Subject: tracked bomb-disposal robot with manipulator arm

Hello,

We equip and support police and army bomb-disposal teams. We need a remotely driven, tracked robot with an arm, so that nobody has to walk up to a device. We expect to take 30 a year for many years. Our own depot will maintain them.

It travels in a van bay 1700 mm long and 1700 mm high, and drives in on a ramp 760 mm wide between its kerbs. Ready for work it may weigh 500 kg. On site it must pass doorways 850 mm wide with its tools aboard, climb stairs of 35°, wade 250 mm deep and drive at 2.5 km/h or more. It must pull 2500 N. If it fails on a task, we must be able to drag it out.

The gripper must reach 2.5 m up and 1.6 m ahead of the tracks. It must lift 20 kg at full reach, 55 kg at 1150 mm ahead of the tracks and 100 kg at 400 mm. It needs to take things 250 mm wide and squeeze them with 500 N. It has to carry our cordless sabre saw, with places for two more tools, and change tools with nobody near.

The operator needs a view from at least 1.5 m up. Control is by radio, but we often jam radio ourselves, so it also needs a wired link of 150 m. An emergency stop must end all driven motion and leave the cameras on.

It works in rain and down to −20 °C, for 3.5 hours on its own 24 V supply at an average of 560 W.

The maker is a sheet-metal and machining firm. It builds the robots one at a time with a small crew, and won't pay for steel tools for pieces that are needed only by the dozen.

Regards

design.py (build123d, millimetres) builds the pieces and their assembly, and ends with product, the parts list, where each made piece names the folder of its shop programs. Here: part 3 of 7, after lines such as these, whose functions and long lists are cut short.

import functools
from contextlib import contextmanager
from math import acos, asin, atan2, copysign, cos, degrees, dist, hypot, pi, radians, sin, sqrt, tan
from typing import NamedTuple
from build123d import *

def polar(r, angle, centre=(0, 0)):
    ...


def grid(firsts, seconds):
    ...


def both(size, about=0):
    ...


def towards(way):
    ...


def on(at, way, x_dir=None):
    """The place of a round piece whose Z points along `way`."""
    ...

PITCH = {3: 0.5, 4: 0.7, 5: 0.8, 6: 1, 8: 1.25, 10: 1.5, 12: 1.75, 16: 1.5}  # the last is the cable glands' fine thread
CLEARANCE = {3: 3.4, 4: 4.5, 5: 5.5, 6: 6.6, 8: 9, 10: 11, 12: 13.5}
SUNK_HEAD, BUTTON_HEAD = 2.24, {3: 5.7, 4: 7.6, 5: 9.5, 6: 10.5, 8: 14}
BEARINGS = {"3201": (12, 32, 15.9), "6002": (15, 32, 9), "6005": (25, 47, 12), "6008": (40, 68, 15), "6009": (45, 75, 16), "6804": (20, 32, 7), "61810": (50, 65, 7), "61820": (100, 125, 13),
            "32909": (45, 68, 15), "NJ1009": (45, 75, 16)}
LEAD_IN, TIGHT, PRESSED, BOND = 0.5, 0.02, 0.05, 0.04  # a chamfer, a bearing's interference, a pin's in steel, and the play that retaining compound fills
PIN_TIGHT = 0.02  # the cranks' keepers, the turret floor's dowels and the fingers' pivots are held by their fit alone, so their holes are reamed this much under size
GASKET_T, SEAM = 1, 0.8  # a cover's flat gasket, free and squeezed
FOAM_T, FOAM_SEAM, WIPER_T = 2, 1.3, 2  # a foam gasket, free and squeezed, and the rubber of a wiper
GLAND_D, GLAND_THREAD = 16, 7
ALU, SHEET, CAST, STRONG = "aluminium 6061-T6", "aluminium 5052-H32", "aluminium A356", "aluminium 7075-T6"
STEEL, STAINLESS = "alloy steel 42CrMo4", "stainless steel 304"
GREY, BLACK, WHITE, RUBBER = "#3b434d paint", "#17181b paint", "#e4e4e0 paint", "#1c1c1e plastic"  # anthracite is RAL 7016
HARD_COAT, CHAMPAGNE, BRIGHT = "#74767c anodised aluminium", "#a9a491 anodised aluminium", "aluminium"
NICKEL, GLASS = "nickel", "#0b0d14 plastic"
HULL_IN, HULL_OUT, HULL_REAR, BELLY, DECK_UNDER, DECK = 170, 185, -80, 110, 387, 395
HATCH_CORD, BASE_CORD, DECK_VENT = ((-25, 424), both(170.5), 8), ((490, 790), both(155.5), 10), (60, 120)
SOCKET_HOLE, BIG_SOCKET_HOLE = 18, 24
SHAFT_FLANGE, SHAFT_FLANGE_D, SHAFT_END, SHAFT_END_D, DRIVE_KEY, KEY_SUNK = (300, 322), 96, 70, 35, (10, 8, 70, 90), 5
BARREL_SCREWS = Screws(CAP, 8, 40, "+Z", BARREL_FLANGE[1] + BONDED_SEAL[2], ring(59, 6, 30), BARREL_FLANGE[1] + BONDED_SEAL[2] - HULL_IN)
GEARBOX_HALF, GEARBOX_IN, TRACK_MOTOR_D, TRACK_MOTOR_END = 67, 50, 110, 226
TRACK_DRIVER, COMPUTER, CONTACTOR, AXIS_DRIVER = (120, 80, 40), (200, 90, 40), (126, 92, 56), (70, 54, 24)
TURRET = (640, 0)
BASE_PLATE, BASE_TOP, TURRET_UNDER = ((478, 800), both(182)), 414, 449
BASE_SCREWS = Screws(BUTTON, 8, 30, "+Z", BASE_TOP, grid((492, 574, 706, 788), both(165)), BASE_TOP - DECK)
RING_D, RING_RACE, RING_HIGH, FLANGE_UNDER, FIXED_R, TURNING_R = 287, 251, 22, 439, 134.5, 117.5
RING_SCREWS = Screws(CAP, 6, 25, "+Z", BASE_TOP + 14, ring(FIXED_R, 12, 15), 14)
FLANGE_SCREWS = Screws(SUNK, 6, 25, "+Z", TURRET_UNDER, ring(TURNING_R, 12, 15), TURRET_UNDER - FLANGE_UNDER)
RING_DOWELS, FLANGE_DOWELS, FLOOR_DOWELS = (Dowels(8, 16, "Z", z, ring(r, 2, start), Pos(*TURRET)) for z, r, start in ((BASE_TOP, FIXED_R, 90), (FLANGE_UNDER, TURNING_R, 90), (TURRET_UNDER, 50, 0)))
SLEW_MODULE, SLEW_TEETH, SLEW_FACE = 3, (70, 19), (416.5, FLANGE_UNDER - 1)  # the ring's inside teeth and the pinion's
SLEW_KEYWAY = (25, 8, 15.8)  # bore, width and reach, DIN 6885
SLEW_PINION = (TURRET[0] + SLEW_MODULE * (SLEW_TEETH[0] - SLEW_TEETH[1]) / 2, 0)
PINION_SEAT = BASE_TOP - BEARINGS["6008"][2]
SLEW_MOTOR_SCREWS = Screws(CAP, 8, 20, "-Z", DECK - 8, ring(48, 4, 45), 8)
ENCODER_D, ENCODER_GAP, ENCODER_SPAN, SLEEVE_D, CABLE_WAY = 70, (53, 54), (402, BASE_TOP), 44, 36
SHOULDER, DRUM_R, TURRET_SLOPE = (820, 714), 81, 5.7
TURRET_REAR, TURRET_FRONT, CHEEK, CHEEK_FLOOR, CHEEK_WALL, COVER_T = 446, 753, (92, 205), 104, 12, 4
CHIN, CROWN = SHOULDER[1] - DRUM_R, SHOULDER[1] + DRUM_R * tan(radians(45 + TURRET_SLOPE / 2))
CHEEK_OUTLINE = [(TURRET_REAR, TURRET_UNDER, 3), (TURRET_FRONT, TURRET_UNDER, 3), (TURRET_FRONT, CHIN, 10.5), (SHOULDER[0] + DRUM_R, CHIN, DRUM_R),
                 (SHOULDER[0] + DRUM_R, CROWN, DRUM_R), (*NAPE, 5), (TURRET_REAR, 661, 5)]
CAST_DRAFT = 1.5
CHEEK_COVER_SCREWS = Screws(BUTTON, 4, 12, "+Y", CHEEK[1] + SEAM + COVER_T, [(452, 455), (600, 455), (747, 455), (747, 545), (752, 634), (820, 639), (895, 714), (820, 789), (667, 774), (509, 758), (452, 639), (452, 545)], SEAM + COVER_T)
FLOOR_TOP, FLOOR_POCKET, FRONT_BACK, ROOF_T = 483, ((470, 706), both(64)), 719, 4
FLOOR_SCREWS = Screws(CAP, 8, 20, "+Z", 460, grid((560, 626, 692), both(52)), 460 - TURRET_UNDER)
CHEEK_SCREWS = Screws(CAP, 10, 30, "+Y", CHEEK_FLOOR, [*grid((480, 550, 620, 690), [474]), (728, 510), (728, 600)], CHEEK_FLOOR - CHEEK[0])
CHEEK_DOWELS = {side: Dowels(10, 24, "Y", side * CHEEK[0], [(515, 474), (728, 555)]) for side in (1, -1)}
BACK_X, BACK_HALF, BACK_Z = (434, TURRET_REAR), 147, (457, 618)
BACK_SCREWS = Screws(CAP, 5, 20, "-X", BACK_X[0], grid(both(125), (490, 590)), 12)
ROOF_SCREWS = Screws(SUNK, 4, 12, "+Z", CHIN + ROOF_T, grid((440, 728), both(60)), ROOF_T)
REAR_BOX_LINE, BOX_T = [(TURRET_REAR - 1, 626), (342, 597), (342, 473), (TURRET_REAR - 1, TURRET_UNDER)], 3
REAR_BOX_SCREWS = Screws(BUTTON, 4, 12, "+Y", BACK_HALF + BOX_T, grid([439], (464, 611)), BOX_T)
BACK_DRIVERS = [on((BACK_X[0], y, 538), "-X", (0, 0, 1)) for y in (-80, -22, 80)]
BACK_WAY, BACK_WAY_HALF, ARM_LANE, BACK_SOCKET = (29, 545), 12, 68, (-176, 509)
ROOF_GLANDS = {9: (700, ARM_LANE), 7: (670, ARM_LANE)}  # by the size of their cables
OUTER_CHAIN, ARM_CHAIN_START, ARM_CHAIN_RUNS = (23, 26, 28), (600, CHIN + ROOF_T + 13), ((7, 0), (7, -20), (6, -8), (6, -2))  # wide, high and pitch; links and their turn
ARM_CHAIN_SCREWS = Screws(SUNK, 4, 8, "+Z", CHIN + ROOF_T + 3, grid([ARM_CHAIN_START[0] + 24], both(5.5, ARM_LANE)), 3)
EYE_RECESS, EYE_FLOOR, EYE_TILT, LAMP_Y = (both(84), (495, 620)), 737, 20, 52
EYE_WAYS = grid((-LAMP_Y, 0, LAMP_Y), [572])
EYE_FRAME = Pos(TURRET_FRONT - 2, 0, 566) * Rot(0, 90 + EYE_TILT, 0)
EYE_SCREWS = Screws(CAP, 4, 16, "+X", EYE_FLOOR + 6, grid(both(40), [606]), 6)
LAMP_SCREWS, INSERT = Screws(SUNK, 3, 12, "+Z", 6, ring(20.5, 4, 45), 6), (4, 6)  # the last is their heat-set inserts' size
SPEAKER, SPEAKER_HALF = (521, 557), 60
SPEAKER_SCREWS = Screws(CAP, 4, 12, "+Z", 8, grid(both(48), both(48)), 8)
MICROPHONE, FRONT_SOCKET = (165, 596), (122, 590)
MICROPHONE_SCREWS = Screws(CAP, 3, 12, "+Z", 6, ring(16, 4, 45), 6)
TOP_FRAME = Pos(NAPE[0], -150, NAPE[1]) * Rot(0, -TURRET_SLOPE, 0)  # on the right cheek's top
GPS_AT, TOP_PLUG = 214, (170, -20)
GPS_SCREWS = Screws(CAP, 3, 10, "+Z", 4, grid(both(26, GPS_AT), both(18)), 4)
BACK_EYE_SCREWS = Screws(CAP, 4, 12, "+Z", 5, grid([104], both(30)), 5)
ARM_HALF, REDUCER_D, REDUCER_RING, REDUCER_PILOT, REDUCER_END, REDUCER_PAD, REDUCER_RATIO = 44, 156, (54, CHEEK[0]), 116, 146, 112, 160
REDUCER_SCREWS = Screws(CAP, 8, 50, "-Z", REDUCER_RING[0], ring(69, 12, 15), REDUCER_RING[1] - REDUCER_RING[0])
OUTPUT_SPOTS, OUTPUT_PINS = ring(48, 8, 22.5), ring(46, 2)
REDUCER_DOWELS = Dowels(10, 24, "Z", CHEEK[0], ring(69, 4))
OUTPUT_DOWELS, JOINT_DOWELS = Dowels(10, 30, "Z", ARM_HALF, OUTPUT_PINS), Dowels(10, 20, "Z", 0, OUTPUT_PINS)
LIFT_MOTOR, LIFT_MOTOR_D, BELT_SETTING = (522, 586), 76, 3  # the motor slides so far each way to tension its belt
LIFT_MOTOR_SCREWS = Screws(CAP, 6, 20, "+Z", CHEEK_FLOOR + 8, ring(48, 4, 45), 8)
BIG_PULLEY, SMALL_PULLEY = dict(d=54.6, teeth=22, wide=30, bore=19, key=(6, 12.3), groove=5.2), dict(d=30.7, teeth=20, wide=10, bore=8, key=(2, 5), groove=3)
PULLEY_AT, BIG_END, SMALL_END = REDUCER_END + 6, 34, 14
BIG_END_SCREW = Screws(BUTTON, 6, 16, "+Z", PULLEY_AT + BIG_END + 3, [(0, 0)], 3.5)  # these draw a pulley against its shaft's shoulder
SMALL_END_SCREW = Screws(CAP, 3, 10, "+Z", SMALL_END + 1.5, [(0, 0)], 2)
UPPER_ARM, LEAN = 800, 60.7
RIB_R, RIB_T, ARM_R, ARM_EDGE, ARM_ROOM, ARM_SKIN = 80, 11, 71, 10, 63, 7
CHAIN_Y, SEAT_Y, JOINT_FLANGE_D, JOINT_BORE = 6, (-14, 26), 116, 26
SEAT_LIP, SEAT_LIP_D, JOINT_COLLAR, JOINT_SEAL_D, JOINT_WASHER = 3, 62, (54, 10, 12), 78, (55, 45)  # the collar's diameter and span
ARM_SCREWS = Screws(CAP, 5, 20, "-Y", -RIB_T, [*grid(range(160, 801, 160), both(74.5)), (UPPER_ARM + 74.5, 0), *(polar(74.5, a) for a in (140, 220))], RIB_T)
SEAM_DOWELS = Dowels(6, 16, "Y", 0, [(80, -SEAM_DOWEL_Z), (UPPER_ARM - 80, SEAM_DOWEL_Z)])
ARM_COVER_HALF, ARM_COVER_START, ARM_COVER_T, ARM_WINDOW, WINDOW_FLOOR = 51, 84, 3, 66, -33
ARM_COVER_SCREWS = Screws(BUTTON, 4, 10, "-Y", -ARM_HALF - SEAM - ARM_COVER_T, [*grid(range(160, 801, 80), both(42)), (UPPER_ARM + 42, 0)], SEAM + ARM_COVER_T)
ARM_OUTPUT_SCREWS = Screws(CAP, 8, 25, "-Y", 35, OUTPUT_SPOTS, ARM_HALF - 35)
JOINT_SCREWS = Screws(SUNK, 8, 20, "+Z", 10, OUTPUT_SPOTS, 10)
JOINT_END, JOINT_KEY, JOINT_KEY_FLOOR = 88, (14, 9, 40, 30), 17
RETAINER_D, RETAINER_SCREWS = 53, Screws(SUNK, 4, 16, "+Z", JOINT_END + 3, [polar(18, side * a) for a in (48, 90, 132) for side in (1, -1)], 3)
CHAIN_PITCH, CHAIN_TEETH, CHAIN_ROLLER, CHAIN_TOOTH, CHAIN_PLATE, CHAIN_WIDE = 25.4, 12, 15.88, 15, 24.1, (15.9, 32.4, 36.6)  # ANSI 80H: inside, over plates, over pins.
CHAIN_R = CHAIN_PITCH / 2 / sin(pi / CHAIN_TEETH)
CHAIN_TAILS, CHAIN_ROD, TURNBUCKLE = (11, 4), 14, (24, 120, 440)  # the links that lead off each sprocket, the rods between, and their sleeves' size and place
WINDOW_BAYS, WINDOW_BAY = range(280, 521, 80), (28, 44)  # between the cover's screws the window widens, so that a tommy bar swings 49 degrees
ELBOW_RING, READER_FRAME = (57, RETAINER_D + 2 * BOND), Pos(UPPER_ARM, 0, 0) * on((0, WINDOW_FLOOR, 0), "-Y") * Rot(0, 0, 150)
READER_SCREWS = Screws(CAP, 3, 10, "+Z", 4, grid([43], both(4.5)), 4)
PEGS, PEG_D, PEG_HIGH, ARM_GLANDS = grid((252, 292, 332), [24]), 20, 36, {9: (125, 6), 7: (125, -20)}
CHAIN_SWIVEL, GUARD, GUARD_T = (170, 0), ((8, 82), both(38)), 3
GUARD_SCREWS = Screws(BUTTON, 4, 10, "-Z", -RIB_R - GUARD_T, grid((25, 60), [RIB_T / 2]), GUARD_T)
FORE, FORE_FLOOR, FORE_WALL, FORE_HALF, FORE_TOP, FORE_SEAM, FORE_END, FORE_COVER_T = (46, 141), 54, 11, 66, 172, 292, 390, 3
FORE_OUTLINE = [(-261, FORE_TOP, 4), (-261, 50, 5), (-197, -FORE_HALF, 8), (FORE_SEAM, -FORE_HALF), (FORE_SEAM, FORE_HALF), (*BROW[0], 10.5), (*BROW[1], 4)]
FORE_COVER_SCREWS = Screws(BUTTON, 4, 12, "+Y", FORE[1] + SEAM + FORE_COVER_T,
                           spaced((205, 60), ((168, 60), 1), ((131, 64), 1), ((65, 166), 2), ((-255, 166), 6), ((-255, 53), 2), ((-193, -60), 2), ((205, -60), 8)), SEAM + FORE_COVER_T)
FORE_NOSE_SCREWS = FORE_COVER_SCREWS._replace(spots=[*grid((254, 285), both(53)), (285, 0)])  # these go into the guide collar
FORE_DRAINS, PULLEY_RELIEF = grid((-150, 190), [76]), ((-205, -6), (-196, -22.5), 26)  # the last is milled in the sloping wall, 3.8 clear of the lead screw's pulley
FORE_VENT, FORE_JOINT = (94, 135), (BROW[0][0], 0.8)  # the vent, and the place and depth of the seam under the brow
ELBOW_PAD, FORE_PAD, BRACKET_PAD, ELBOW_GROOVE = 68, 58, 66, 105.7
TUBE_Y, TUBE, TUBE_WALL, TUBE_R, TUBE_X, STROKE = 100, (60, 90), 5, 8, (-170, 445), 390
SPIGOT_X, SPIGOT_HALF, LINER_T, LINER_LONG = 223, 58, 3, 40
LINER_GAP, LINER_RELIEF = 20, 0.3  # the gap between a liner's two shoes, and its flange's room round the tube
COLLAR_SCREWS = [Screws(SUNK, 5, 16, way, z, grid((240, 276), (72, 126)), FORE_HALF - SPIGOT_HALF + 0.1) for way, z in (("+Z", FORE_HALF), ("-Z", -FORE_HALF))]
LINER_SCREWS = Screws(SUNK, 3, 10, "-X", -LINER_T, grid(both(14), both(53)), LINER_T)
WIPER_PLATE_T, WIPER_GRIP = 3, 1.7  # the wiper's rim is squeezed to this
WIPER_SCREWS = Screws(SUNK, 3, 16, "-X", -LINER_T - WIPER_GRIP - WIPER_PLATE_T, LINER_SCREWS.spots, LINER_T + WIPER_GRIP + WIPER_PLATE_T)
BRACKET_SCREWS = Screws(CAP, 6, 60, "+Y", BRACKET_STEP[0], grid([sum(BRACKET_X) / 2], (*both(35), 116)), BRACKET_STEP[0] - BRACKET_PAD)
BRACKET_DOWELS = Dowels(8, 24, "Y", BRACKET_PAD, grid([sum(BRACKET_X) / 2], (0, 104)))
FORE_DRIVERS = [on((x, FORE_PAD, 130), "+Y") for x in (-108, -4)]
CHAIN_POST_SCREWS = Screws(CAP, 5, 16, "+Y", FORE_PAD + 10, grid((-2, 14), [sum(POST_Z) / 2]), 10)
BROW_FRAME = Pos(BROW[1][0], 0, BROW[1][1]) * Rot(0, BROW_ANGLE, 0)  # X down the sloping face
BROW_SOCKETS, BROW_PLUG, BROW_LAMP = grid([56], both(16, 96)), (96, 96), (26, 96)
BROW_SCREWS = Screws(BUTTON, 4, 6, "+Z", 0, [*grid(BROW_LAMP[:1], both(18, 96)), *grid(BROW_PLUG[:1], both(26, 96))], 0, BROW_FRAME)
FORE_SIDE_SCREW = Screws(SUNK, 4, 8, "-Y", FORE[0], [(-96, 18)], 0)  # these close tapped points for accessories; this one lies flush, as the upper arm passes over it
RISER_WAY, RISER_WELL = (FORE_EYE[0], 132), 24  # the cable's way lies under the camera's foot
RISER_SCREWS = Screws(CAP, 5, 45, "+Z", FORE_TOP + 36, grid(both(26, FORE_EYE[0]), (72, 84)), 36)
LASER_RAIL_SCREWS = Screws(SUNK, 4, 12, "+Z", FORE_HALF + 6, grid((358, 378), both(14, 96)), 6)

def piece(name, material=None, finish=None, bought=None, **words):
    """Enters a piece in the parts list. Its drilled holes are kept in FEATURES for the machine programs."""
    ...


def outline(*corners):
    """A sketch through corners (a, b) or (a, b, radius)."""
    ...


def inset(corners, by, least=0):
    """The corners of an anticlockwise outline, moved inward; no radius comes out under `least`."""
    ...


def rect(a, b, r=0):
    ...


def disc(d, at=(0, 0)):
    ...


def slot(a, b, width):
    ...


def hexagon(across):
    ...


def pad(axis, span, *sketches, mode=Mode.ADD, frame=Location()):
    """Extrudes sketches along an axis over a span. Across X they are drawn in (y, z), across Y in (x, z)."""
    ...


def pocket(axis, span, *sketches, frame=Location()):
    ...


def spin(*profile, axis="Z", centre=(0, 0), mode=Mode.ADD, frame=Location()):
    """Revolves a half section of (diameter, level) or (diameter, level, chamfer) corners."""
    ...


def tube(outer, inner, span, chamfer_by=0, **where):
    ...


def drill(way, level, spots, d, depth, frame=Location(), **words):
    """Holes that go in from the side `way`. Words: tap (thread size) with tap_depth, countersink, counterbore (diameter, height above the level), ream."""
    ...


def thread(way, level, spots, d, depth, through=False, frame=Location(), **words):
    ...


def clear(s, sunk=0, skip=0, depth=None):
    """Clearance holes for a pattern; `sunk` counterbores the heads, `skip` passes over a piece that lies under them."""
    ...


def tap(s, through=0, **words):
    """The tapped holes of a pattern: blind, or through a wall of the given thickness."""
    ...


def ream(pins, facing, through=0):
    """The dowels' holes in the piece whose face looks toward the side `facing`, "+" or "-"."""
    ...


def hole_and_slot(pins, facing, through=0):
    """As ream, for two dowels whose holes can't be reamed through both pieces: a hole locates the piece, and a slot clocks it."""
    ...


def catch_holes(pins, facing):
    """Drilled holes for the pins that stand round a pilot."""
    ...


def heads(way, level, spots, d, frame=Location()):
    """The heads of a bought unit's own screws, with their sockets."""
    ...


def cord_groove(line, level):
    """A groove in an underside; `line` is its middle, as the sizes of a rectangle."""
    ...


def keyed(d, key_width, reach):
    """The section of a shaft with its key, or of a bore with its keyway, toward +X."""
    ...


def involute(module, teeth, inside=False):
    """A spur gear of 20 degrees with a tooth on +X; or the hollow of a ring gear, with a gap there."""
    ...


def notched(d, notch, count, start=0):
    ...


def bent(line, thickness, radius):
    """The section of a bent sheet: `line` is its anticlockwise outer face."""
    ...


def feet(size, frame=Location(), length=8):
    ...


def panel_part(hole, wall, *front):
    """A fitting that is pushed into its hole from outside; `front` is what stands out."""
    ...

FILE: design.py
TRACK_DRIVE = "bevel gear motor 24 V 1500 W, 4.7 N m at 3100 rpm, 60:1 gearbox, 250 N m, hollow shaft 35, spring-applied brake and encoder"


@piece("Track gear motor", bought=TRACK_DRIVE, finish="#39516b paint", grams=12800)
def make_track_gear_motor():
    middle = (GEARBOX_IN + HULL_IN) / 2
    with BuildPart() as part:
        pad("Z", (GEARBOX_IN, HULL_IN), rect(both(GEARBOX_HALF), both(GEARBOX_HALF), 24))
        spin((0, GEARBOX_HALF), (TRACK_MOTOR_D + 6, GEARBOX_HALF), (TRACK_MOTOR_D + 6, 80), (TRACK_MOTOR_D, 80), (TRACK_MOTOR_D, 180), (96, 180), (96, 210), (56, 210), (56, TRACK_MOTOR_END, 2), (0, TRACK_MOTOR_END), axis="X", centre=(0, middle))
        pocket("Z", (GEARBOX_IN + 8, HULL_IN), disc(55.2))
        pocket("Z", both(15.1, middle), disc(90.2))
        tap(BARREL_SCREWS)
    return part.part


@piece("Track gear motor shaft", bought=TRACK_DRIVE, finish="steel", grams=2200)
def make_track_gear_motor_shaft():
    with BuildPart() as part:
        pad("Z", (GEARBOX_IN + 8.2, HULL_IN), disc(55))
        pad("Z", both(15, (GEARBOX_IN + HULL_IN) / 2), disc(90))
        pocket("Z", (GEARBOX_IN, HULL_IN), keyed(SHAFT_END_D, DRIVE_KEY[0], SHAFT_END_D / 2 + 3.3))
    return part.part


# ======== Turret ========
AT_TURRET = Pos(*TURRET)


def flipped(s):
    """A pattern's mirror image on the right side."""
    return s._replace(way={"+": "-", "-": "+"}[s.way[0]] + "Y", level=-s.level)

def across(at, side):
    """The frame of a round piece on a cross axis: its Z is the distance from the centre plane."""
    return on((at[0], 0, at[1]), (0, side, 0))


@piece("Base plate", ALU, GREY)
def make_base_plate():
    with BuildPart() as part:
        pad("Z", (DECK, BASE_TOP), rect(*BASE_PLATE, 8))
        pocket("Z", (DECK, BASE_TOP), disc(ENCODER_D - 8, TURRET), disc(BEARINGS["6008"][1] - TIGHT, SLEW_PINION))
        pocket("Z", ENCODER_SPAN, disc(ENCODER_D, TURRET))
        cord_groove(BASE_CORD, DECK)
        clear(BASE_SCREWS)
        tap(RING_SCREWS._replace(frame=AT_TURRET))
        hole_and_slot(RING_DOWELS, "+")
        tap(SLEW_MOTOR_SCREWS._replace(frame=Pos(*SLEW_PINION)), BASE_TOP - DECK)
    return part.part


SLEWING_RING = "sealed four-point slewing ring bearing 287 x 25, inside teeth module 3 x 70, hardened"


@piece("Slewing ring inner", bought=SLEWING_RING, finish="steel", grams=2400)
def make_slewing_ring_inner():
    with BuildPart() as part:
        pad("Z", (FLANGE_UNDER - RING_HIGH, FLANGE_UNDER), disc(RING_RACE) - involute(SLEW_MODULE, SLEW_TEETH[0], inside=True))
        tap(FLANGE_SCREWS)
        ream(FLANGE_DOWELS._replace(frame=Location()), "+")
    return part.part


@piece("Slewing ring outer", bought=SLEWING_RING, finish="stainless steel", grams=2600)
def make_slewing_ring_outer():
    with BuildPart() as part:
        tube(RING_D, RING_RACE + 0.1, (BASE_TOP, BASE_TOP + RING_HIGH))
        clear(RING_SCREWS, sunk=RING_HIGH - RING_SCREWS.grip)
        ream(RING_DOWELS._replace(frame=Location()), "-")
    return part.part


@piece("Turret flange", STAINLESS, "stainless steel")
def make_turret_flange():
    thick = TURRET_UNDER - FLANGE_UNDER
    with BuildPart() as part:
        pad("Z", (FLANGE_UNDER, TURRET_UNDER), disc(RING_D) - disc(SLEEVE_D))
        clear(FLANGE_SCREWS)
        hole_and_slot(FLANGE_DOWELS._replace(frame=Location()), "-", thick)
        ream(FLOOR_DOWELS._replace(d=FLOOR_DOWELS.d - PIN_TIGHT, frame=Location()), "+", thick)
        tap(FLOOR_SCREWS._replace(frame=AT_TURRET.inverse()), thick)
    return part.part


@piece("Turret sleeve", ALU, BRIGHT)
def make_turret_sleeve():
    """Carries the encoder's ring and guards the cables."""
    d, low, collar = SLEEVE_D - BOND, ENCODER_SPAN[0], SLEEVE_D + 6
    with BuildPart() as part:
        spin((CABLE_WAY, low, 1.5), (d, low, LEAD_IN), (d, BASE_TOP), (collar, BASE_TOP), (collar, FLANGE_UNDER), (d, FLANGE_UNDER), (d, FLOOR_TOP, LEAD_IN), (CABLE_WAY, FLOOR_TOP, 1.5))
    return part.part


@piece("Slew pinion", STEEL, "blackened steel")
def make_slew_pinion():
    """Its hub runs in a bearing of the base plate, which takes the teeth's force off the motor."""
    hub = BEARINGS["6008"][0]
    with BuildPart() as part:
        pad("Z", SLEW_FACE, involute(SLEW_MODULE, SLEW_TEETH[1]))
        spin((0, PINION_SEAT), (hub, PINION_SEAT, LEAD_IN), (hub, BASE_TOP), (hub + 7, BASE_TOP), (hub + 7, SLEW_FACE[0]), (0, SLEW_FACE[0]))
        pocket("Z", (PINION_SEAT, SLEW_FACE[1]), keyed(*SLEW_KEYWAY))
    return part.part


SLEW_DRIVE = "gear motor 24 V 150 W, 512:1 planetary gearbox, 120 N m, 200 N m peak, with slip clutch, brake and encoder"


@piece("Slew motor", bought=SLEW_DRIVE, finish="#2c2f34 paint", grams=5200)
def make_slew_motor():
    pilot = BEARINGS["6008"][1] - 0.06
    with BuildPart() as part:
        spin((0, 200), (50, 200, 2), (50, 214), (66, 214), (66, 290), (80, 290, 2), (80, DECK - 8), (112, DECK - 8), (112, DECK), (pilot, DECK), (pilot, PINION_SEAT, LEAD_IN), (60, PINION_SEAT), (60, DECK + 1), (30.1, DECK + 1), (30.1, 370), (0, 370))
        clear(SLEW_MOTOR_SCREWS)
    return part.part


@piece("Slew motor shaft", bought=SLEW_DRIVE, finish="steel", grams=300)
def make_slew_motor_shaft():
    with BuildPart() as part:
        tube(30, 0, (370.1, PINION_SEAT))
        pad("Z", (PINION_SEAT, SLEW_FACE[1] - 1), keyed(SLEW_KEYWAY[0] - BOND, SLEW_KEYWAY[1] - 0.04, SLEW_KEYWAY[2] - 0.3))
    return part.part


@piece("Turret encoder", bought="stator of a bearingless absolute ring encoder 5 V, 54 x 70 x 12, air gap 0.5", finish=RUBBER, grams=90)
def make_turret_encoder():
    with BuildPart() as part:
        tube(ENCODER_D - 2 * BOND, ENCODER_GAP[1], ENCODER_SPAN)
    return part.part


@piece("Turret encoder rotor", bought="rotor of a bearingless absolute ring encoder, 44 x 53 x 12", finish=BRIGHT, grams=35)
def make_turret_encoder_rotor():
    with BuildPart() as part:
        tube(ENCODER_GAP[0], SLEEVE_D, ENCODER_SPAN)
    return part.part


def cast_room(corners, wall, floor, rim, pads, stock=0):
    """The hollow of a casting that is open toward +Y, with its draft. Pads are (sketch, top); `stock` is left on those and on the rim."""
    with BuildPart() as part:
        extrude(Plane.XZ.offset(-rim - stock) * outline(*inset(corners, wall - stock * tan(radians(CAST_DRAFT)), 12)), rim + stock - floor, dir=(0, -1, 0), taper=CAST_DRAFT)
        fillet(part.faces().sort_by(Axis.Y)[0].edges(), 2.2)
        for sketch, top in pads:
            for high, way in ((top - floor + 1, -1), (stock, 1))[:1 + bool(stock)]:
                extrude(Plane.XZ.offset(-top) * sketch, high, dir=(0, way, 0), taper=way * 2 * CAST_DRAFT, mode=Mode.SUBTRACT)
    return part.part


def cheek_room(stock=0):
    return cast_room(CHEEK_OUTLINE, CHEEK_WALL, CHEEK_FLOOR, CHEEK[1], [(disc(2 * DRUM_R, SHOULDER), REDUCER_PAD)], stock)


def cheek(side):
    """One tower of the turret: it carries a reducer and its motor, and houses their belt."""
    span, fit = [side * y for y in CHEEK], (lambda s: s) if side > 0 else flipped
    with BuildPart() as part:
        pad("Y", span, outline(*CHEEK_OUTLINE))
        add(cheek_room() if side > 0 else cheek_room().mirror(Plane.XZ), mode=Mode.SUBTRACT)
        pocket("Y", (span[0], side * REDUCER_PAD), disc(REDUCER_PILOT, SHOULDER), slot(*grid(both(BELT_SETTING, LIFT_MOTOR[0]), LIFT_MOTOR[1:]), LIFT_MOTOR_D + 2), disc(30, (660, 545)))
        tap(REDUCER_SCREWS._replace(frame=across(SHOULDER, side)))
        thread("-Z", CHEEK[0], LIFT_MOTOR_SCREWS.spots, LIFT_MOTOR_SCREWS.d, CHEEK_FLOOR - CHEEK[0], True, across(LIFT_MOTOR, side))
        clear(fit(CHEEK_SCREWS))
        ream(CHEEK_DOWELS[side], "-" if side > 0 else "+", CHEEK_FLOOR - CHEEK[0])
        ream(REDUCER_DOWELS._replace(frame=across(SHOULDER, side)), "-")
        tap(fit(CHEEK_COVER_SCREWS))
        tap(BACK_SCREWS._replace(spots=[p for p in BACK_SCREWS.spots if p[0] * side > 0]), CHEEK_WALL + 4)
        tap(MICROPHONE_SCREWS._replace(frame=microphone_place(side)))
        drill("+X", TURRET_FRONT, [(side * MICROPHONE[0], MICROPHONE[1])], 6, CHEEK_WALL + 4)
        if side > 0:
            drill("+X", TURRET_FRONT, [FRONT_SOCKET], SOCKET_HOLE, CHEEK_WALL + 4)
        else:
            for screws in (GPS_SCREWS, BACK_EYE_SCREWS):
                tap(screws._replace(frame=TOP_FRAME))
            drill("+Z", 0, [(GPS_AT, 0), TOP_PLUG], 8, CHEEK_WALL + 4, TOP_FRAME)
            drill("-X", TURRET_REAR, [BACK_SOCKET], SOCKET_HOLE, CHEEK_WALL + 4)
    return part.part


def microphone_place(side):
    return on((TURRET_FRONT, side * MICROPHONE[0], MICROPHONE[1]), "+X")


@piece("Left cheek", CAST, GREY)
def make_left_cheek():
    return cheek(1)


@piece("Right cheek", CAST, GREY)
def make_right_cheek():
    return cheek(-1)


SPEAKER_FRAME = on((SPEAKER[0], -CHEEK_COVER_SCREWS.level, SPEAKER[1]), "-Y")


def gasket(face, sketch, screws, thick=GASKET_T):
    """A flat gasket at its free thickness, on a face that looks the way of the screws' heads."""
    top = face + thick * sum(towards(screws.way))
    with BuildPart() as part:
        pad(screws.way[-1], (face, top), sketch)
        drill(screws.way, top, screws.spots, CLEARANCE[screws.d], thick)
    return part.part


@piece("Cheek gasket", "rubber EPDM", RUBBER)
def make_cheek_gasket():
    return gasket(CHEEK[1], outline(*CHEEK_OUTLINE) - outline(*inset(CHEEK_OUTLINE, CHEEK_WALL, 12)), CHEEK_COVER_SCREWS)


@piece("Left cheek cover", SHEET, GREY)
def make_left_cheek_cover():
    with BuildPart() as part:
        pad("Y", (CHEEK[1] + SEAM, CHEEK_COVER_SCREWS.level), outline(*CHEEK_OUTLINE))
        clear(CHEEK_COVER_SCREWS)
    return part.part


@piece("Right cheek cover", SHEET, GREY)
def make_right_cheek_cover():
    with BuildPart() as part:
        pad("Y", (-CHEEK[1] - SEAM, -CHEEK_COVER_SCREWS.level), outline(*CHEEK_OUTLINE) - disc(102, SPEAKER))
        clear(flipped(CHEEK_COVER_SCREWS))
        tap(SPEAKER_SCREWS._replace(frame=SPEAKER_FRAME), COVER_T)
    return part.part


@piece("Loudspeaker", bought="sealed horn loudspeaker 8 ohm 15 W, flange 120 square", finish=RUBBER, grams=650)
def make_loudspeaker():
    with BuildPart() as part:
        pad("Z", (0, 8), rect(both(SPEAKER_HALF), both(SPEAKER_HALF), 4))
        pad("Z", (8, 11), rect(both(SPEAKER_HALF), both(SPEAKER_HALF), 4) - rect(both(SPEAKER_HALF - 4), both(SPEAKER_HALF - 4), 4))
        tube(100, 0, (-16, 0))
        spin((0, 8), (100, 8), (84, -12), (0, -12), mode=Mode.SUBTRACT)
        spin((0, -12), (74, -12), (74, -2), (62, 5), (42, 10), (20, 12), (18, 13.5), (0, 13.5))
        clear(SPEAKER_SCREWS)
    return part.part


@piece("Microphone", bought="sealed microphone 5 V, flange 48", finish=RUBBER, grams=30)
def make_microphone():
    with BuildPart() as part:
        spin((0, 0), (48, 0), (48, 10, 1.5), (8, 10), (8, 8), (0, 8))
        clear(MICROPHONE_SCREWS, sunk=4)
    return part.part


@piece("Satellite antenna", bought="GNSS antenna 5 V on a flange", finish=GREY, grams=90)
def make_satellite_antenna():
    with BuildPart() as part:
        pad("Z", (0, 4), rect(both(31, GPS_AT), both(24), 3))
        loft([Pos(0, 0, 4) * rect(both(22, GPS_AT), both(22)), Pos(0, 0, 36) * rect(both(12, GPS_AT), both(12))])
        clear(GPS_SCREWS)
    return part.part


@piece("Magazine camera", bought="sealed colour camera 12 V 3 W with lamp, on its foot", finish="#33343b paint", grams=420)
def make_magazine_camera():
    """Looks back and down at the tool holders."""
    tilt = Pos(52, 0, 48) * Rot(0, -22, 0)
    with BuildPart() as part:
        pad("Z", (0, 5), rect((90, 118), both(36), 3))
        pad("Y", both(22), outline((90, 5), (116, 5), (116, 36), (104, 50), (86, 50)))
        pad("X", (-42, 42), rect(both(40), both(23), 22), frame=tilt)
        pocket("X", (-42, -38), *(disc(30, (y, 0)) for y in both(18)), frame=tilt)
        tube(14, 0, (42, 60), 2, axis="X", centre=(-16, 8), frame=tilt)
        pad("X", (42, 47), Pos(-16, 8) * hexagon(15), frame=tilt)
        for way, y in (("+Y", 22), ("-Y", -22)):
            heads(way, y, [(108, 18), (108, 34)], 7)
        clear(BACK_EYE_SCREWS)
    return part.part


@piece("Turret floor", ALU, GREY)
def make_turret_floor():
    with BuildPart() as part:
        pad("Z", (TURRET_UNDER, FLOOR_TOP), rect((TURRET_REAR, FRONT_BACK), both(CHEEK[0])))
        pocket("Z", (FLOOR_SCREWS.level, FLOOR_TOP), rect(*FLOOR_POCKET, 10.5))
        pocket("Z", (TURRET_UNDER, FLOOR_TOP), disc(SLEEVE_D + 0.5, TURRET))
        clear(FLOOR_SCREWS)
        ream(FLOOR_DOWELS, "-", FLOOR_SCREWS.grip)
        for screws in (CHEEK_SCREWS, flipped(CHEEK_SCREWS)):
            tap(screws._replace(spots=screws.spots[:4]))
        for facing, pins in zip("+-", CHEEK_DOWELS.values()):
            ream(pins._replace(spots=pins.spots[:1]), facing)
    return part.part


@piece("Turret front", ALU, GREY)
def make_turret_front():
    with BuildPart() as part:
        pad("X", (FRONT_BACK, TURRET_FRONT), rect(both(CHEEK[0]), (TURRET_UNDER, CHIN)))
        pocket("X", (EYE_FLOOR, TURRET_FRONT), rect(*EYE_RECESS, 6.5))
        for screws in (CHEEK_SCREWS, flipped(CHEEK_SCREWS)):
            tap(screws._replace(spots=screws.spots[4:]))
        for facing, pins in zip("+-", CHEEK_DOWELS.values()):
            ream(pins._replace(spots=pins.spots[1:]), facing)
        tap(ROOF_SCREWS._replace(spots=ROOF_SCREWS.spots[2:]))
        tap(EYE_SCREWS)
        drill("+X", EYE_FLOOR, EYE_WAYS, 8, EYE_FLOOR - FRONT_BACK)
    return part.part


@piece("Camera wedge", "PA12", GREY)
def make_camera_wedge():
    """Tips the front camera and its lamps toward the ground."""
    face = lambda along: tuple((EYE_FRAME * Pos(along, 0, 0)).position)[::2]
    with BuildPart() as part:
        pad("Y", both(EYE_RECESS[0][1] - 2), outline((EYE_FLOOR, face(32)[1]), face(32), face(-32), (EYE_SCREWS.level, 600), (EYE_SCREWS.level, 613), (EYE_FLOOR, 613)))
        drill("+Z", 0, grid([0], (-LAMP_Y, 0, LAMP_Y)), SOCKET_HOLE + 0.3, 30, EYE_FRAME)
        clear(EYE_SCREWS)
        for y in both(LAMP_Y):
            drill("+Z", 0, LAMP_SCREWS.spots, INSERT[0], INSERT[1] + 1.5, EYE_FRAME * Pos(0, y))
    return part.part


@piece("Threaded insert", bought=f"INSERT M{LAMP_SCREWS.d}x{INSERT[1]}", finish="brass")
def make_threaded_insert():
    with BuildPart() as part:
        tube(INSERT[0], LAMP_SCREWS.d, (-INSERT[1], 0))
    return part.part


@piece("Front camera", bought="sealed colour camera 12 V 2 W, 2.5 mm lens", finish=GLASS, grams=45)
def make_front_camera():
    return panel_part(SOCKET_HOLE, 10, (40, 0), (40, 4, 1), (30, 4), (26, 1), (0, 3))


@piece("Lamp", bought="sealed LED lamp 12 V 3 W", finish=RUBBER, grams=50)
def make_lamp():
    with BuildPart() as part:
        add(panel_part(SOCKET_HOLE, 10, (54, 0), (54, 6, 1), (26, 6), (26, 2), (0, 2)))
        clear(LAMP_SCREWS)
    return part.part


@piece("Lamp lens", bought="sealed LED lamp 12 V 3 W", finish="white plastic", grams=4)
def make_lamp_lens():
    with BuildPart() as part:
        spin((0, 2), (26, 2), (26, 5), (14, 6.5), (0, 7))
    return part.part


@piece("Turret back", ALU, GREY)
def make_turret_back():
    """Ties the cheeks, and cools the two drivers and the hub."""
    thick, (low, high) = BACK_X[1] - BACK_X[0], BACK_Z
    with BuildPart() as part:
        half = [(BACK_HALF, low), (BACK_HALF, high), (CHEEK[0], high), (CHEEK[0], CHIN)]
        pad("X", BACK_X, outline(*half, *((-y, z) for y, z in half[::-1])) - slot(*grid(BACK_WAY[:1], both(BACK_WAY_HALF, BACK_WAY[1])), 30))
        clear(BACK_SCREWS)
        for frame in BACK_DRIVERS:
            tap(feet(AXIS_DRIVER, frame))
        tap(ROOF_SCREWS._replace(spots=ROOF_SCREWS.spots[:2]))
        tap(REAR_BOX_SCREWS)
        tap(flipped(REAR_BOX_SCREWS))
    return part.part


@piece("Turret roof", SHEET, GREY)
def make_turret_roof():
    with BuildPart() as part:
        pad("Z", (CHIN, CHIN + ROOF_T), rect((BACK_X[0], TURRET_FRONT), both(CHEEK[0] - 0.3), 2))
        clear(ROOF_SCREWS)
        thread("+Z", CHIN + ROOF_T, ROOF_GLANDS.values(), GLAND_D, ROOF_T, True)
        tap(ARM_CHAIN_SCREWS, ROOF_T)
    return part.part


ARM_CABLE_CHAIN = "cable chain 16 x 22 inside, bend radius 38, 26 links of 28, with an end tab and a swivel end"


def arm_chain_pins():
    return chain_pins(ARM_CHAIN_START, 180, OUTER_CHAIN[2], *ARM_CHAIN_RUNS)


@piece("Arm chain", bought=ARM_CABLE_CHAIN, finish=RUBBER, grams=260)
def make_arm_chain():
    (wide, high, _), start = OUTER_CHAIN, ARM_CHAIN_START[0]
    with BuildPart() as part:
        cable_chain(arm_chain_pins()[:-1], wide, high)
        pad("Z", (CHIN + ROOF_T, ARM_CHAIN_SCREWS.level), rect((start - 4, start + 32), both(wide / 2 - 0.5)))
        clear(ARM_CHAIN_SCREWS._replace(frame=Pos(0, -ARM_LANE, 0)))
    return part.part


@piece("Arm chain end", bought=ARM_CABLE_CHAIN, finish=RUBBER, grams=25, threads=[{"male": True, "d": 6, "pitch": PITCH[6], "from": [0, 0, ARM_HALF], "to": [0, 0, ARM_HALF - ARM_SKIN]}])
def make_arm_chain_end():
    (wide, high, _), lane = OUTER_CHAIN, ARM_LANE
    with BuildPart() as part:
        spin((0, ARM_HALF - ARM_SKIN), (6, ARM_HALF - ARM_SKIN, LEAD_IN), (6, ARM_HALF), (18, ARM_HALF), (18, lane - wide / 2), (high, lane - wide / 2), (high, lane + wide / 2, 1), (0, lane + wide / 2))
        pocket("X", both(high), rect(both(high / 2 - 4), both(wide / 2 - 3, lane)))
    return part.part


def rear_box_line():
    """The hood stops short of the back plate's upper tab."""
    (a, b), stop = REAR_BOX_LINE[:2], BACK_X[0] - 1.5
    return [(stop, b[1] + (a[1] - b[1]) * (stop - b[0]) / (a[0] - b[0])), *REAR_BOX_LINE[1:]]


@piece("Rear box hood", SHEET, GREY)
def make_rear_box_hood():
    with BuildPart() as part:
        pad("Y", both(BACK_HALF), bent(rear_box_line(), BOX_T, BOX_T + 1))
    return part.part


@piece("Rear box side", SHEET, GREY)
def make_rear_box_side():
    with BuildPart() as part:
        pad("Y", (BACK_HALF, BACK_HALF + BOX_T), outline(REAR_BOX_LINE[0], *((*p, 2 * BOX_T + 1) for p in REAR_BOX_LINE[1:3]), REAR_BOX_LINE[3]))
        clear(REAR_BOX_SCREWS)
    return part.part


def big_shaft_end():
    pad("Z", (PULLEY_AT, BIG_END_SCREW.level - BIG_END_SCREW.grip), keyed(BIG_PULLEY["bore"], 6, 12))
    tap(BIG_END_SCREW)


def small_shaft_end(at):
    frame = on((LEAD_PULLEY_X, *at), "-X")
    pad("Z", (0, SMALL_END_SCREW.level - SMALL_END_SCREW.grip), keyed(SMALL_PULLEY["bore"], 2, 4.8), frame=frame)
    tap(SMALL_END_SCREW._replace(frame=frame))


@piece("Big end washer", bought="shaft end washer 6.4 x 28 x 3", finish="zinc steel", grams=14)
def make_big_end_washer():
    with BuildPart() as part:
        tube(28, 6.4, (PULLEY_AT + BIG_END, BIG_END_SCREW.level))
    return part.part


@piece("Small end washer", bought="shaft end washer 3.2 x 12 x 1.5", finish="zinc steel", grams=1)
def make_small_end_washer():
    with BuildPart() as part:
        tube(12, 3.2, (SMALL_END, SMALL_END_SCREW.level))
    return part.part


REDUCER = "three-stage planetary reducer 160:1, flange 156, 1300 N m at 2 rpm, 2000 N m peak, with taper roller bearings and absolute output encoder"


@piece("Reducer", bought=REDUCER, finish=GREY, grams=5800)
def make_reducer():
    a, b = REDUCER_RING
    with BuildPart() as part:
        spin((110.2, a), (REDUCER_D, a, 1), (REDUCER_D, b), (REDUCER_PILOT - 0.05, b), (REDUCER_PILOT - 0.05, REDUCER_END, 1), (25.1, REDUCER_END), (25.1, 80), (110.2, 80))
        clear(REDUCER_SCREWS)
        catch_holes(REDUCER_DOWELS, "+")
    return part.part


@piece("Reducer output", bought=REDUCER, finish=GREY, grams=2400)
def make_reducer_output():
    with BuildPart() as part:
        spin((0, ARM_HALF), (REDUCER_PILOT, ARM_HALF, LEAD_IN), (REDUCER_PILOT, REDUCER_RING[0] - 0.2), (110, REDUCER_RING[0] - 0.2), (110, 79.8), (0, 79.8))
        thread("-Z", ARM_HALF, OUTPUT_SPOTS, 8, 20)
        ream(OUTPUT_DOWELS, "-")
    return part.part


@piece("Reducer input", bought=REDUCER, finish="steel", grams=300)
def make_reducer_input():
    with BuildPart() as part:
        tube(25, 0, (80, PULLEY_AT))
        big_shaft_end()
    return part.part


LIFT_DRIVE = "gear motor 24 V 400 W, 12:1 planetary gearbox, 14 N m, on a slotted flange, with slip clutch, brake and encoder"
ELBOW_DRIVE = "gear motor 24 V 250 W, 12:1 planetary gearbox, 8.8 N m, on a slotted flange, with slip clutch set to 8 N m, brake and encoder"


def belt_motor(end):
    with BuildPart() as part:
        spin((0, end), (LIFT_MOTOR_D, end, 2), (LIFT_MOTOR_D, CHEEK_FLOOR), (112, CHEEK_FLOOR), (112, CHEEK_FLOOR + 8), (76, CHEEK_FLOOR + 8), (76, REDUCER_END, 2), (25.1, REDUCER_END), (25.1, 116), (0, 116))
        pocket("Z", (CHEEK_FLOOR, LIFT_MOTOR_SCREWS.level), *(slot(*grid(both(BELT_SETTING, x), [y]), CLEARANCE[6]) for x, y in LIFT_MOTOR_SCREWS.spots))
    return part.part


def belt_motor_shaft():
    with BuildPart() as part:
        tube(25, 0, (116.1, PULLEY_AT))
        big_shaft_end()
    return part.part


@piece("Lift motor", bought=LIFT_DRIVE, finish="#2c2f34 paint", grams=3900)
def make_lift_motor():
    return belt_motor(3)


@piece("Lift motor shaft", bought=LIFT_DRIVE, finish="steel", grams=200)
def make_lift_motor_shaft():
    return belt_motor_shaft()


@piece("Elbow motor", bought=ELBOW_DRIVE, finish="#2c2f34 paint", grams=3300)
def make_elbow_motor():
    """Its clutch drives the elbow with 1100 N m, and gives way to a blow at 1400: 29 kN in the chain."""
    return belt_motor(20)


@piece("Elbow motor shaft", bought=ELBOW_DRIVE, finish="steel", grams=200)
def make_elbow_motor_shaft():
    return belt_motor_shaft()


def pulley(d, teeth, wide, bore, key, groove):
    with BuildPart() as part:
        pad("Z", (2, 2 + wide), notched(d, disc(groove, (d / 2 - groove / 6, 0)), teeth))
        for start in (0, 2 + wide):
            tube(d + 5, 0, (start, start + 2))
        pocket("Z", (0, wide + 4), keyed(bore + BOND, *key))
    return part.part


def belt(d, wide, thick, centres):
    with BuildPart() as part:
        pad("Z", (2.5, 1.5 + wide), slot((0, 0), (centres, 0), d + 2 * thick) - slot((0, 0), (centres, 0), d))
    return part.part


@piece("Lift pulley", bought="toothed pulley HTD 8M, 22 teeth, 30 wide, bore 19 with keyway", finish="steel", grams=480)
def make_lift_pulley():
    return pulley(**BIG_PULLEY)


@piece("Lift belt", bought="toothed belt HTD 824-8M-30", finish=RUBBER, material="rubber CR", grams=140)
def make_lift_belt():
    return belt(BIG_PULLEY["d"], BIG_PULLEY["wide"], 2.5, dist(LIFT_MOTOR, SHOULDER))


# ======== Upper arm ========
ARM_ENDS = (0, 0), (UPPER_ARM, 0)
ARM_OPENING = slot((130, 0), ARM_ENDS[1], ARM_WINDOW) + disc(BEARINGS["32909"][1] + 3, ARM_ENDS[1]) + [rect(both(WINDOW_BAY[0], x), both(WINDOW_BAY[1]), 10.5) for x in WINDOW_BAYS]


def arm_seats(side):
    """A half's bearing seats, as place, diameter, mouth and floor: the shoulder's opens inward, the elbow's outward."""
    face, (_, roller, wide) = SEAT_Y[side > 0], BEARINGS["NJ1009"]
    return [(ARM_ENDS[0], roller - TIGHT, face, face + side * wide), (ARM_ENDS[1], BEARINGS["32909"][1] - TIGHT, ARM_HALF if side > 0 else WINDOW_FLOOR, face + side * SEAT_LIP)]


def arm_shell(side):
    """Half of the closed case: a rib at the seam, rounded edges, and a thick pad with a bearing seat at each end.
    Nothing is bonded, and the bearings come apart, so the right half lifts off its dowels and lays the chain and the reducer's screws open."""
    with BuildPart() as part:
        pad("Y", (0, side * ARM_HALF), slot(*ARM_ENDS, 2 * ARM_R))
        fillet(part.faces().sort_by(Axis.Y)[-(side > 0)].edges(), ARM_EDGE)
        pad("Y", (0, side * RIB_T), slot(*ARM_ENDS, 2 * RIB_R))
        pocket("Y", (0, SEAT_Y[side > 0]), slot(*ARM_ENDS, 2 * ARM_ROOM))
        pocket("Y", (0, side * (ARM_HALF - ARM_SKIN)), rect((66, UPPER_ARM - 66), both(ARM_ROOM), 12))
        for at, d, mouth, floor in arm_seats(side):
            spin((0, mouth), (d + 2 * LEAD_IN, mouth), (d, mouth + copysign(LEAD_IN, floor - mouth)), (d, floor), (0, floor), axis="Y", centre=at, mode=Mode.SUBTRACT)
        pocket("Y", (0, side * ARM_HALF), disc(ARM_WINDOW), disc(SEAT_LIP_D, ARM_ENDS[1]))
    return part.part


@piece("Upper arm left", ALU, GREY)
def make_upper_arm_left():
    shell = arm_shell(1)
    with BuildPart() as part:
        add(shell)
        tap(ARM_SCREWS, RIB_T)
        clear(ARM_OUTPUT_SCREWS, sunk=ARM_OUTPUT_SCREWS.level - SEAT_Y[1])
        hole_and_slot(OUTPUT_DOWELS._replace(axis="Y"), "+", ARM_HALF - SEAT_Y[1])
        ream(SEAM_DOWELS, "-")
        tap(GUARD_SCREWS)
        thread("+Y", ARM_HALF, [CHAIN_SWIVEL], 6, ARM_SKIN, True)
        thread("-Z", -ARM_R, PEGS, 6, ARM_R - ARM_ROOM, True)
        thread("+Y", ARM_HALF, ARM_GLANDS.values(), GLAND_D, ARM_SKIN, True)
    return part.part

@piece("Upper arm right", ALU, GREY)
def make_upper_arm_right():
    shell = arm_shell(-1)
    with BuildPart() as part:
        add(shell)
        pocket("Y", (-ARM_HALF, WINDOW_FLOOR), disc(JOINT_FLANGE_D + 2), ARM_OPENING)
        pocket("Y", (-ARM_HALF, JOINT_COLLAR[2] - ARM_HALF), disc(JOINT_SEAL_D + 2))
        hole_and_slot(SEAM_DOWELS, "+")
        tap(READER_SCREWS._replace(frame=READER_FRAME))
        clear(ARM_SCREWS, sunk=ARM_HALF - RIB_T)
        tap(ARM_COVER_SCREWS._replace(spots=ARM_COVER_SCREWS.spots[:-3]), ARM_SKIN)
        tap(ARM_COVER_SCREWS._replace(spots=ARM_COVER_SCREWS.spots[-3:]))
    return part.part


def arm_cover_outline():
    h, corner = ARM_COVER_HALF, ARM_COVER_HALF * tan(pi / 8)
    half = [(ARM_COVER_START, h, 3), (UPPER_ARM + corner, h, 6), (UPPER_ARM + h, corner, 6)]
    return outline(*half, *((x, -z, r) for x, z, r in half[::-1]))


@piece("Upper arm gasket", "rubber EPDM", RUBBER)
def make_upper_arm_gasket():
    return gasket(-ARM_HALF, arm_cover_outline() - ARM_OPENING, ARM_COVER_SCREWS)


@piece("Upper arm cover", SHEET, GREY)
def make_upper_arm_cover():
    with BuildPart() as part:
        pad("Y", (-ARM_HALF - SEAM, ARM_COVER_SCREWS.level), arm_cover_outline())
        clear(ARM_COVER_SCREWS)
    return part.part


@piece("Shoulder guard", SHEET, GREY)
def make_shoulder_guard():
    with BuildPart() as part:
        pad("Z", (GUARD_SCREWS.level, -RIB_R), rect(*GUARD, 4))
        clear(GUARD_SCREWS)
    return part.part


@piece("Joint shaft", STEEL, "blackened steel")
def make_joint_shaft():
    """One drives the chain at the shoulder; the other carries the forearm, and its cables. Only the bearing by the flange is pressed on."""
    (wide, _, _, start), (collar, flange, shoulder), end, slide = JOINT_KEY, JOINT_COLLAR, JOINT_END - 0.5, 44.98  # short, so that the retainer clamps bearings and sprocket
    with BuildPart() as part:
        spin((JOINT_BORE, 0, 1), (JOINT_FLANGE_D - 0.05, 0, LEAD_IN), (JOINT_FLANGE_D - 0.05, flange, LEAD_IN), (collar, flange), (collar, shoulder), (45, shoulder), (45, start - 1), (slide, start), (slide, end, 1), (JOINT_BORE, end, 1))
        for side in (1, -1):
            pocket("X", (side * JOINT_KEY_FLOOR, side * 30), slot((0, start), (0, JOINT_END + wide), wide))  # keyways DIN 6885, open so that the keys slide in
        clear(JOINT_SCREWS)
        hole_and_slot(JOINT_DOWELS, "-", JOINT_SCREWS.grip)
        tap(RETAINER_SCREWS)
    return part.part


@piece("Joint seal", bought="axial lip seal 54 x 78 x 2.3, NBR on a steel ring", finish=RUBBER, material="rubber NBR", grams=12)
def make_joint_seal():
    """Keeps the grease in the roller bearings and the rain out."""
    (collar, flange, face), stretch = JOINT_COLLAR, 0.025
    d = round(collar * (1 - stretch), 1)
    with BuildPart() as part:
        spin((d, flange), (JOINT_SEAL_D, flange), (JOINT_SEAL_D, face + 0.3), (JOINT_SEAL_D - 3, face + 0.3), (JOINT_SEAL_D - 6, flange + 1), (d, flange + 1))
    return part.part


def joint_washer(thick):
    with BuildPart() as part:
        tube(*JOINT_WASHER, (0, thick))
    return part.part


@piece("Shoulder shim", bought="shim ring DIN 988 45 x 55 x 2", finish="steel", grams=12)
def make_shoulder_shim():
    return joint_washer(2)


@piece("Elbow washer", bought="support ring DIN 988 S 45 x 55 x 3", finish="steel", grams=18)
def make_elbow_washer():
    """One lies on each side of the sprocket."""
    return joint_washer(SEAT_LIP)


@piece("Joint key", bought="parallel key DIN 6885 B 14 x 9 x 40", finish="steel", grams=39)
def make_joint_key():
    wide, high, long, start = JOINT_KEY
    with BuildPart() as part:
        pad("X", (JOINT_KEY_FLOOR, JOINT_KEY_FLOOR + high), rect(both(wide / 2), (start, start + long)))
    return part.part


@piece("Elbow retainer", STAINLESS, "stainless steel")
def make_elbow_retainer():
    with BuildPart() as part:
        pad("Z", (JOINT_END, RETAINER_SCREWS.level), disc(RETAINER_D) - disc(JOINT_BORE - 1))
        clear(RETAINER_SCREWS)
    return part.part


@piece("Elbow encoder ring", bought="magnetic ring of a bearingless absolute encoder, 53 x 57 x 3", finish=RUBBER, grams=6)
def make_elbow_encoder_ring():
    with BuildPart() as part:
        tube(*ELBOW_RING, (JOINT_END, RETAINER_SCREWS.level))
    return part.part


@piece("Elbow encoder", bought="read head of a bearingless absolute encoder 5 V", finish=RUBBER, grams=10)
def make_elbow_encoder():
    """Reads the elbow's own angle, past the chain."""
    with BuildPart() as part:
        pad("Z", (0, READER_SCREWS.level), rect((35, 47), both(8), 1))
        pad("Z", (0, 8), rect((ELBOW_RING[0] / 2 + 0.5, 39), both(4), 1))
        clear(READER_SCREWS)
    return part.part


@piece("Chain sprocket", bought="sprocket ANSI 80, 12 teeth, hardened, bore 45 with two keyways", finish="blackened steel", grams=950)
def make_chain_sprocket():
    """About the chain's middle."""
    gap = disc(CHAIN_ROLLER + 0.3, (CHAIN_R, 0)) + outline((CHAIN_R - 3, -7.5), (CHAIN_R + 8, -12.5), (CHAIN_R + 8, 12.5), (CHAIN_R - 3, 7.5))
    half, bore = (SEAT_Y[1] - SEAT_Y[0]) / 2, keyed(45, JOINT_KEY[0] - TIGHT, 26.3)
    with BuildPart() as part:
        pad("Z", both(CHAIN_TOOTH / 2), notched(110, gap, CHAIN_TEETH))
        tube(68, 0, both(half - 1))
        tube(52, 0, both(half))
        pocket("Z", both(half), bore + Rot(0, 0, 180) * bore)
    return part.part


@piece("Elbow chain", bought="chain set: two 21-link lengths of roller chain ANSI 80H, 98 kN, with anchors and two M14 turnbuckle rods with capstan sleeves and lock nuts", finish="steel", grams=5200)
def make_elbow_chain():
    """The elbow turns less than once, so rods stand for the straight runs; their turnbuckles preload the chain, and take up its wear.
    Sleeves and lock nuts are round, with a hole every 45 degrees for a tommy bar that comes in through the window."""
    (inside, plates, over), (upper, lower), (sleeve, long, middle) = CHAIN_WIDE, CHAIN_TAILS, TURNBUCKLE
    pins = [(k * CHAIN_PITCH, CHAIN_R) for k in range(upper, 0, -1)] + [polar(CHAIN_R, 90 + 360 * k / CHAIN_TEETH) for k in range(CHAIN_TEETH // 2 + 1)]
    pins += [(k * CHAIN_PITCH, -CHAIN_R) for k in range(1, lower + 1)]
    start, end = pins[0][0], UPPER_ARM - pins[-1][0]
    with BuildPart() as half:
        for side in (1, -1):
            pad("Y", (side * inside / 2, side * plates / 2), Sketch() + [slot(a, b, CHAIN_PLATE) for a, b in zip(pins, pins[1:])])
        pad("Y", both(inside / 2), *(disc(CHAIN_ROLLER, at) for at in pins[1:-1]), *(rect((x - 10, x + 30), both(10, z), 4) for x, z in (pins[0], pins[-1])))
        pad("Y", both(over / 2), *(disc(CHAIN_ROLLER / 2, at) for at in pins))
        tube(CHAIN_ROD, 0, (start + 20, end - 20), axis="X", centre=(0, CHAIN_R))
        nuts = both(long / 2 + 6, middle)
        for span in (both(long / 2, middle), *(both(5.5, x) for x in nuts)):
            tube(sleeve, 0, span, 1, axis="X", centre=(0, CHAIN_R))
        for turn in range(0, 360, 45):
            for x in (middle + (5 if turn % 90 else -5), *nuts):
                pocket("Z", (CHAIN_ROD / 2 + 0.5, sleeve), disc(5, (x, 0)), frame=Pos(0, 0, CHAIN_R) * Rot(turn, 0, 0))
    with BuildPart() as part:
        add([half.part, Pos(UPPER_ARM, 0, 0) * Rot(0, 180, 0) * half.part])
    return part.part


@piece("Arm buffer", bought="rubber buffer 20 x 36 with M6 stud", finish=RUBBER, grams=20, threads=[{"male": True, "d": 6, "pitch": 1, "from": [0, 0, 0], "to": [0, 0, ARM_ROOM - ARM_R]}])
def make_arm_buffer():
    with BuildPart() as part:
        spin((0, ARM_ROOM - ARM_R), (6, ARM_ROOM - ARM_R, LEAD_IN), (6, 0), (PEG_D, 0), (PEG_D, PEG_HIGH, 1.5), (0, PEG_HIGH))
    return part.part


# ======== Forearm and telescope ========
def forearm_room(stock=0):
    pads = [(disc(JOINT_FLANGE_D + 10), ELBOW_PAD), (rect((-160, 54), (80, 190), 8), FORE_PAD), (outline((-250, -70, 8), (-170, -70, 8), (-170, 190, 8), (-194, 190, 8), (-194, -24, 5), (-250, -24, 8)), BRACKET_PAD)]
    return cast_room(FORE_OUTLINE, FORE_WALL, FORE_FLOOR, FORE[1], pads, stock)


def tube_section(grow=0, y=TUBE_Y):
    return rect(both(TUBE[0] / 2 + grow, y), both(TUBE[1] / 2 + grow), TUBE_R + grow)


ARM_WAY = (-sin(radians(LEAN)), 0, cos(radians(LEAN)))
ELBOW_SHAFT = on((0, FORE[0] + 10, 0), "-Y", ARM_WAY)


@piece("Forearm housing", CAST, GREY)
def make_forearm_housing():
    seam, deep = FORE_JOINT
    with BuildPart() as part:
        pad("Y", FORE, outline(*FORE_OUTLINE))
        add(forearm_room(), mode=Mode.SUBTRACT)
        pocket("Y", (FORE_PAD, FORE[1]), rect((SPIGOT_X - 16, FORE_SEAM + 20), both(SPIGOT_HALF), 10.5))
        pocket("Y", (FORE[0], FORE[0] + 10), disc(JOINT_FLANGE_D + 0.1))
        pocket("Y", (FORE[0], ELBOW_PAD), disc(JOINT_BORE + 4))
        pocket("Z", both(FORE_HALF + 5), outline((seam - deep, FORE[0]), (seam + deep, FORE[0]), (seam, FORE[0] + deep)))
        pocket("Y", (FORE[0] + 10, FORE[1]), slot((0, 0), polar(64, ELBOW_GROOVE), 22))
        pocket("Y", (BRACKET_PAD + 6, FORE[1]), slot(*PULLEY_RELIEF))
        tap(JOINT_SCREWS._replace(frame=ELBOW_SHAFT), ELBOW_PAD - FORE[0] - 10)
        ream(JOINT_DOWELS._replace(frame=ELBOW_SHAFT), "+", ELBOW_PAD - FORE[0] - 10)
        ream(BRACKET_DOWELS, "+")
        tap(FORE_COVER_SCREWS)
        for screws in (BRACKET_SCREWS, CHAIN_POST_SCREWS, *(feet(AXIS_DRIVER, frame) for frame in FORE_DRIVERS)):
            tap(screws)
        for screws in COLLAR_SCREWS:
            clear(screws)
        tap(RISER_SCREWS, FORE_WALL + 3)
        tap(BROW_SCREWS)
        tap(FORE_SIDE_SCREW, FORE_FLOOR - FORE[0], countersink=SUNK_HEAD * FORE_SIDE_SCREW.d)
        drill("+Z", 0, [*BROW_SOCKETS, BROW_PLUG], SOCKET_HOLE, FORE_WALL + 3, BROW_FRAME)
        drill("+Z", 0, [BROW_LAMP], 8, FORE_WALL + 3, BROW_FRAME)
        drill("+Z", FORE_TOP, [RISER_WAY], 9, FORE_WALL + 3)
        drill("-X", FORE_OUTLINE[0][0], [FORE_VENT], SOCKET_HOLE, FORE_WALL + 3)
        drill("-Z", -FORE_HALF, FORE_DRAINS, 3, FORE_WALL + 3)
    return part.part


@piece("Forearm gasket", "rubber EPDM", RUBBER)
def make_forearm_gasket():
    nose = rect((SPIGOT_X + 20, FORE_SEAM), both(FORE_HALF)) - rect((SPIGOT_X, FORE_SEAM - 14), both(46), 6)
    opening = outline(*inset(FORE_OUTLINE, FORE_WALL + 1, 12)) - nose
    return gasket(FORE[1], outline(*FORE_OUTLINE) - opening, FORE_COVER_SCREWS._replace(spots=FORE_COVER_SCREWS.spots + FORE_NOSE_SCREWS.spots))


@piece("Forearm cover", SHEET, GREY)
def make_forearm_cover():
    with BuildPart() as part:
        pad("Y", (FORE[1] + SEAM, FORE_COVER_SCREWS.level), outline(*FORE_OUTLINE))
        clear(FORE_COVER_SCREWS)
        clear(FORE_NOSE_SCREWS)
    return part.part


LINER_FRAMES = [Pos(SPIGOT_X, TUBE_Y, 0), Pos(FORE_END, TUBE_Y, 0) * Rot(0, 0, 180)]


@piece("Guide collar", ALU, GREY)
def make_guide_collar():
    """The forearm's mouth; its spigot is screwed into the housing, on a bead of sealant that isn't drawn"""
    with BuildPart() as part:
        pad("X", (FORE_SEAM, FORE_END), rect((FORE[0] - 0.5, FORE_COVER_SCREWS.level), both(FORE_HALF), 4))
        pad("X", (SPIGOT_X, FORE_SEAM), rect((FORE_PAD, FORE[1]), both(SPIGOT_HALF - 0.1), 2))
        pocket("X", (SPIGOT_X, FORE_END), tube_section(LINER_T + 0.15))
        for screws in COLLAR_SCREWS:
            tap(screws, 18)
        for screws, frame in zip((LINER_SCREWS, WIPER_SCREWS), LINER_FRAMES):
            tap(screws._replace(frame=frame))
        tap(FORE_NOSE_SCREWS._replace(spots=FORE_NOSE_SCREWS.spots[:-1]))
        tap(FORE_NOSE_SCREWS._replace(spots=FORE_NOSE_SCREWS.spots[-1:]), 9)
        tap(LASER_RAIL_SCREWS)
    return part.part


def liner_flange():
    return rect(both(39), both(SPIGOT_HALF - 0.5), 8)


@piece("Tube liner", "acetal (POM)", RUBBER)
def make_tube_liner():
    """Slide bearing of the telescope. Like the spigots in the tube, it is milled to suit the measured batch of tube.
    Only its upper and lower shoe touch the tube, so that it can't shrink tight in the cold."""
    with BuildPart() as part:
        pad("X", (-LINER_T, 0), liner_flange())
        pad("X", (0, LINER_LONG), tube_section(LINER_T + 0.1, 0))
        pocket("X", (0, LINER_LONG), tube_section(0.1, 0), rect(both(TUBE[0]), both(LINER_GAP / 2)))
        pocket("X", (-LINER_T, 0), tube_section(LINER_RELIEF, 0))
        clear(LINER_SCREWS)
    return part.part


@piece("Tube wiper", "rubber NBR", RUBBER)
def make_tube_wiper():
    """Wipes rain and grit off the tube as it comes in."""
    return gasket(-LINER_T, liner_flange() - tube_section(-0.4, 0), WIPER_SCREWS, WIPER_T)


@piece("Wiper plate", SHEET, GREY)
def make_wiper_plate():
    with BuildPart() as part:
        pad("X", (WIPER_SCREWS.level, WIPER_SCREWS.level + WIPER_PLATE_T), liner_flange() - tube_section(1.5, 0))
        clear(WIPER_SCREWS)
    return part.part
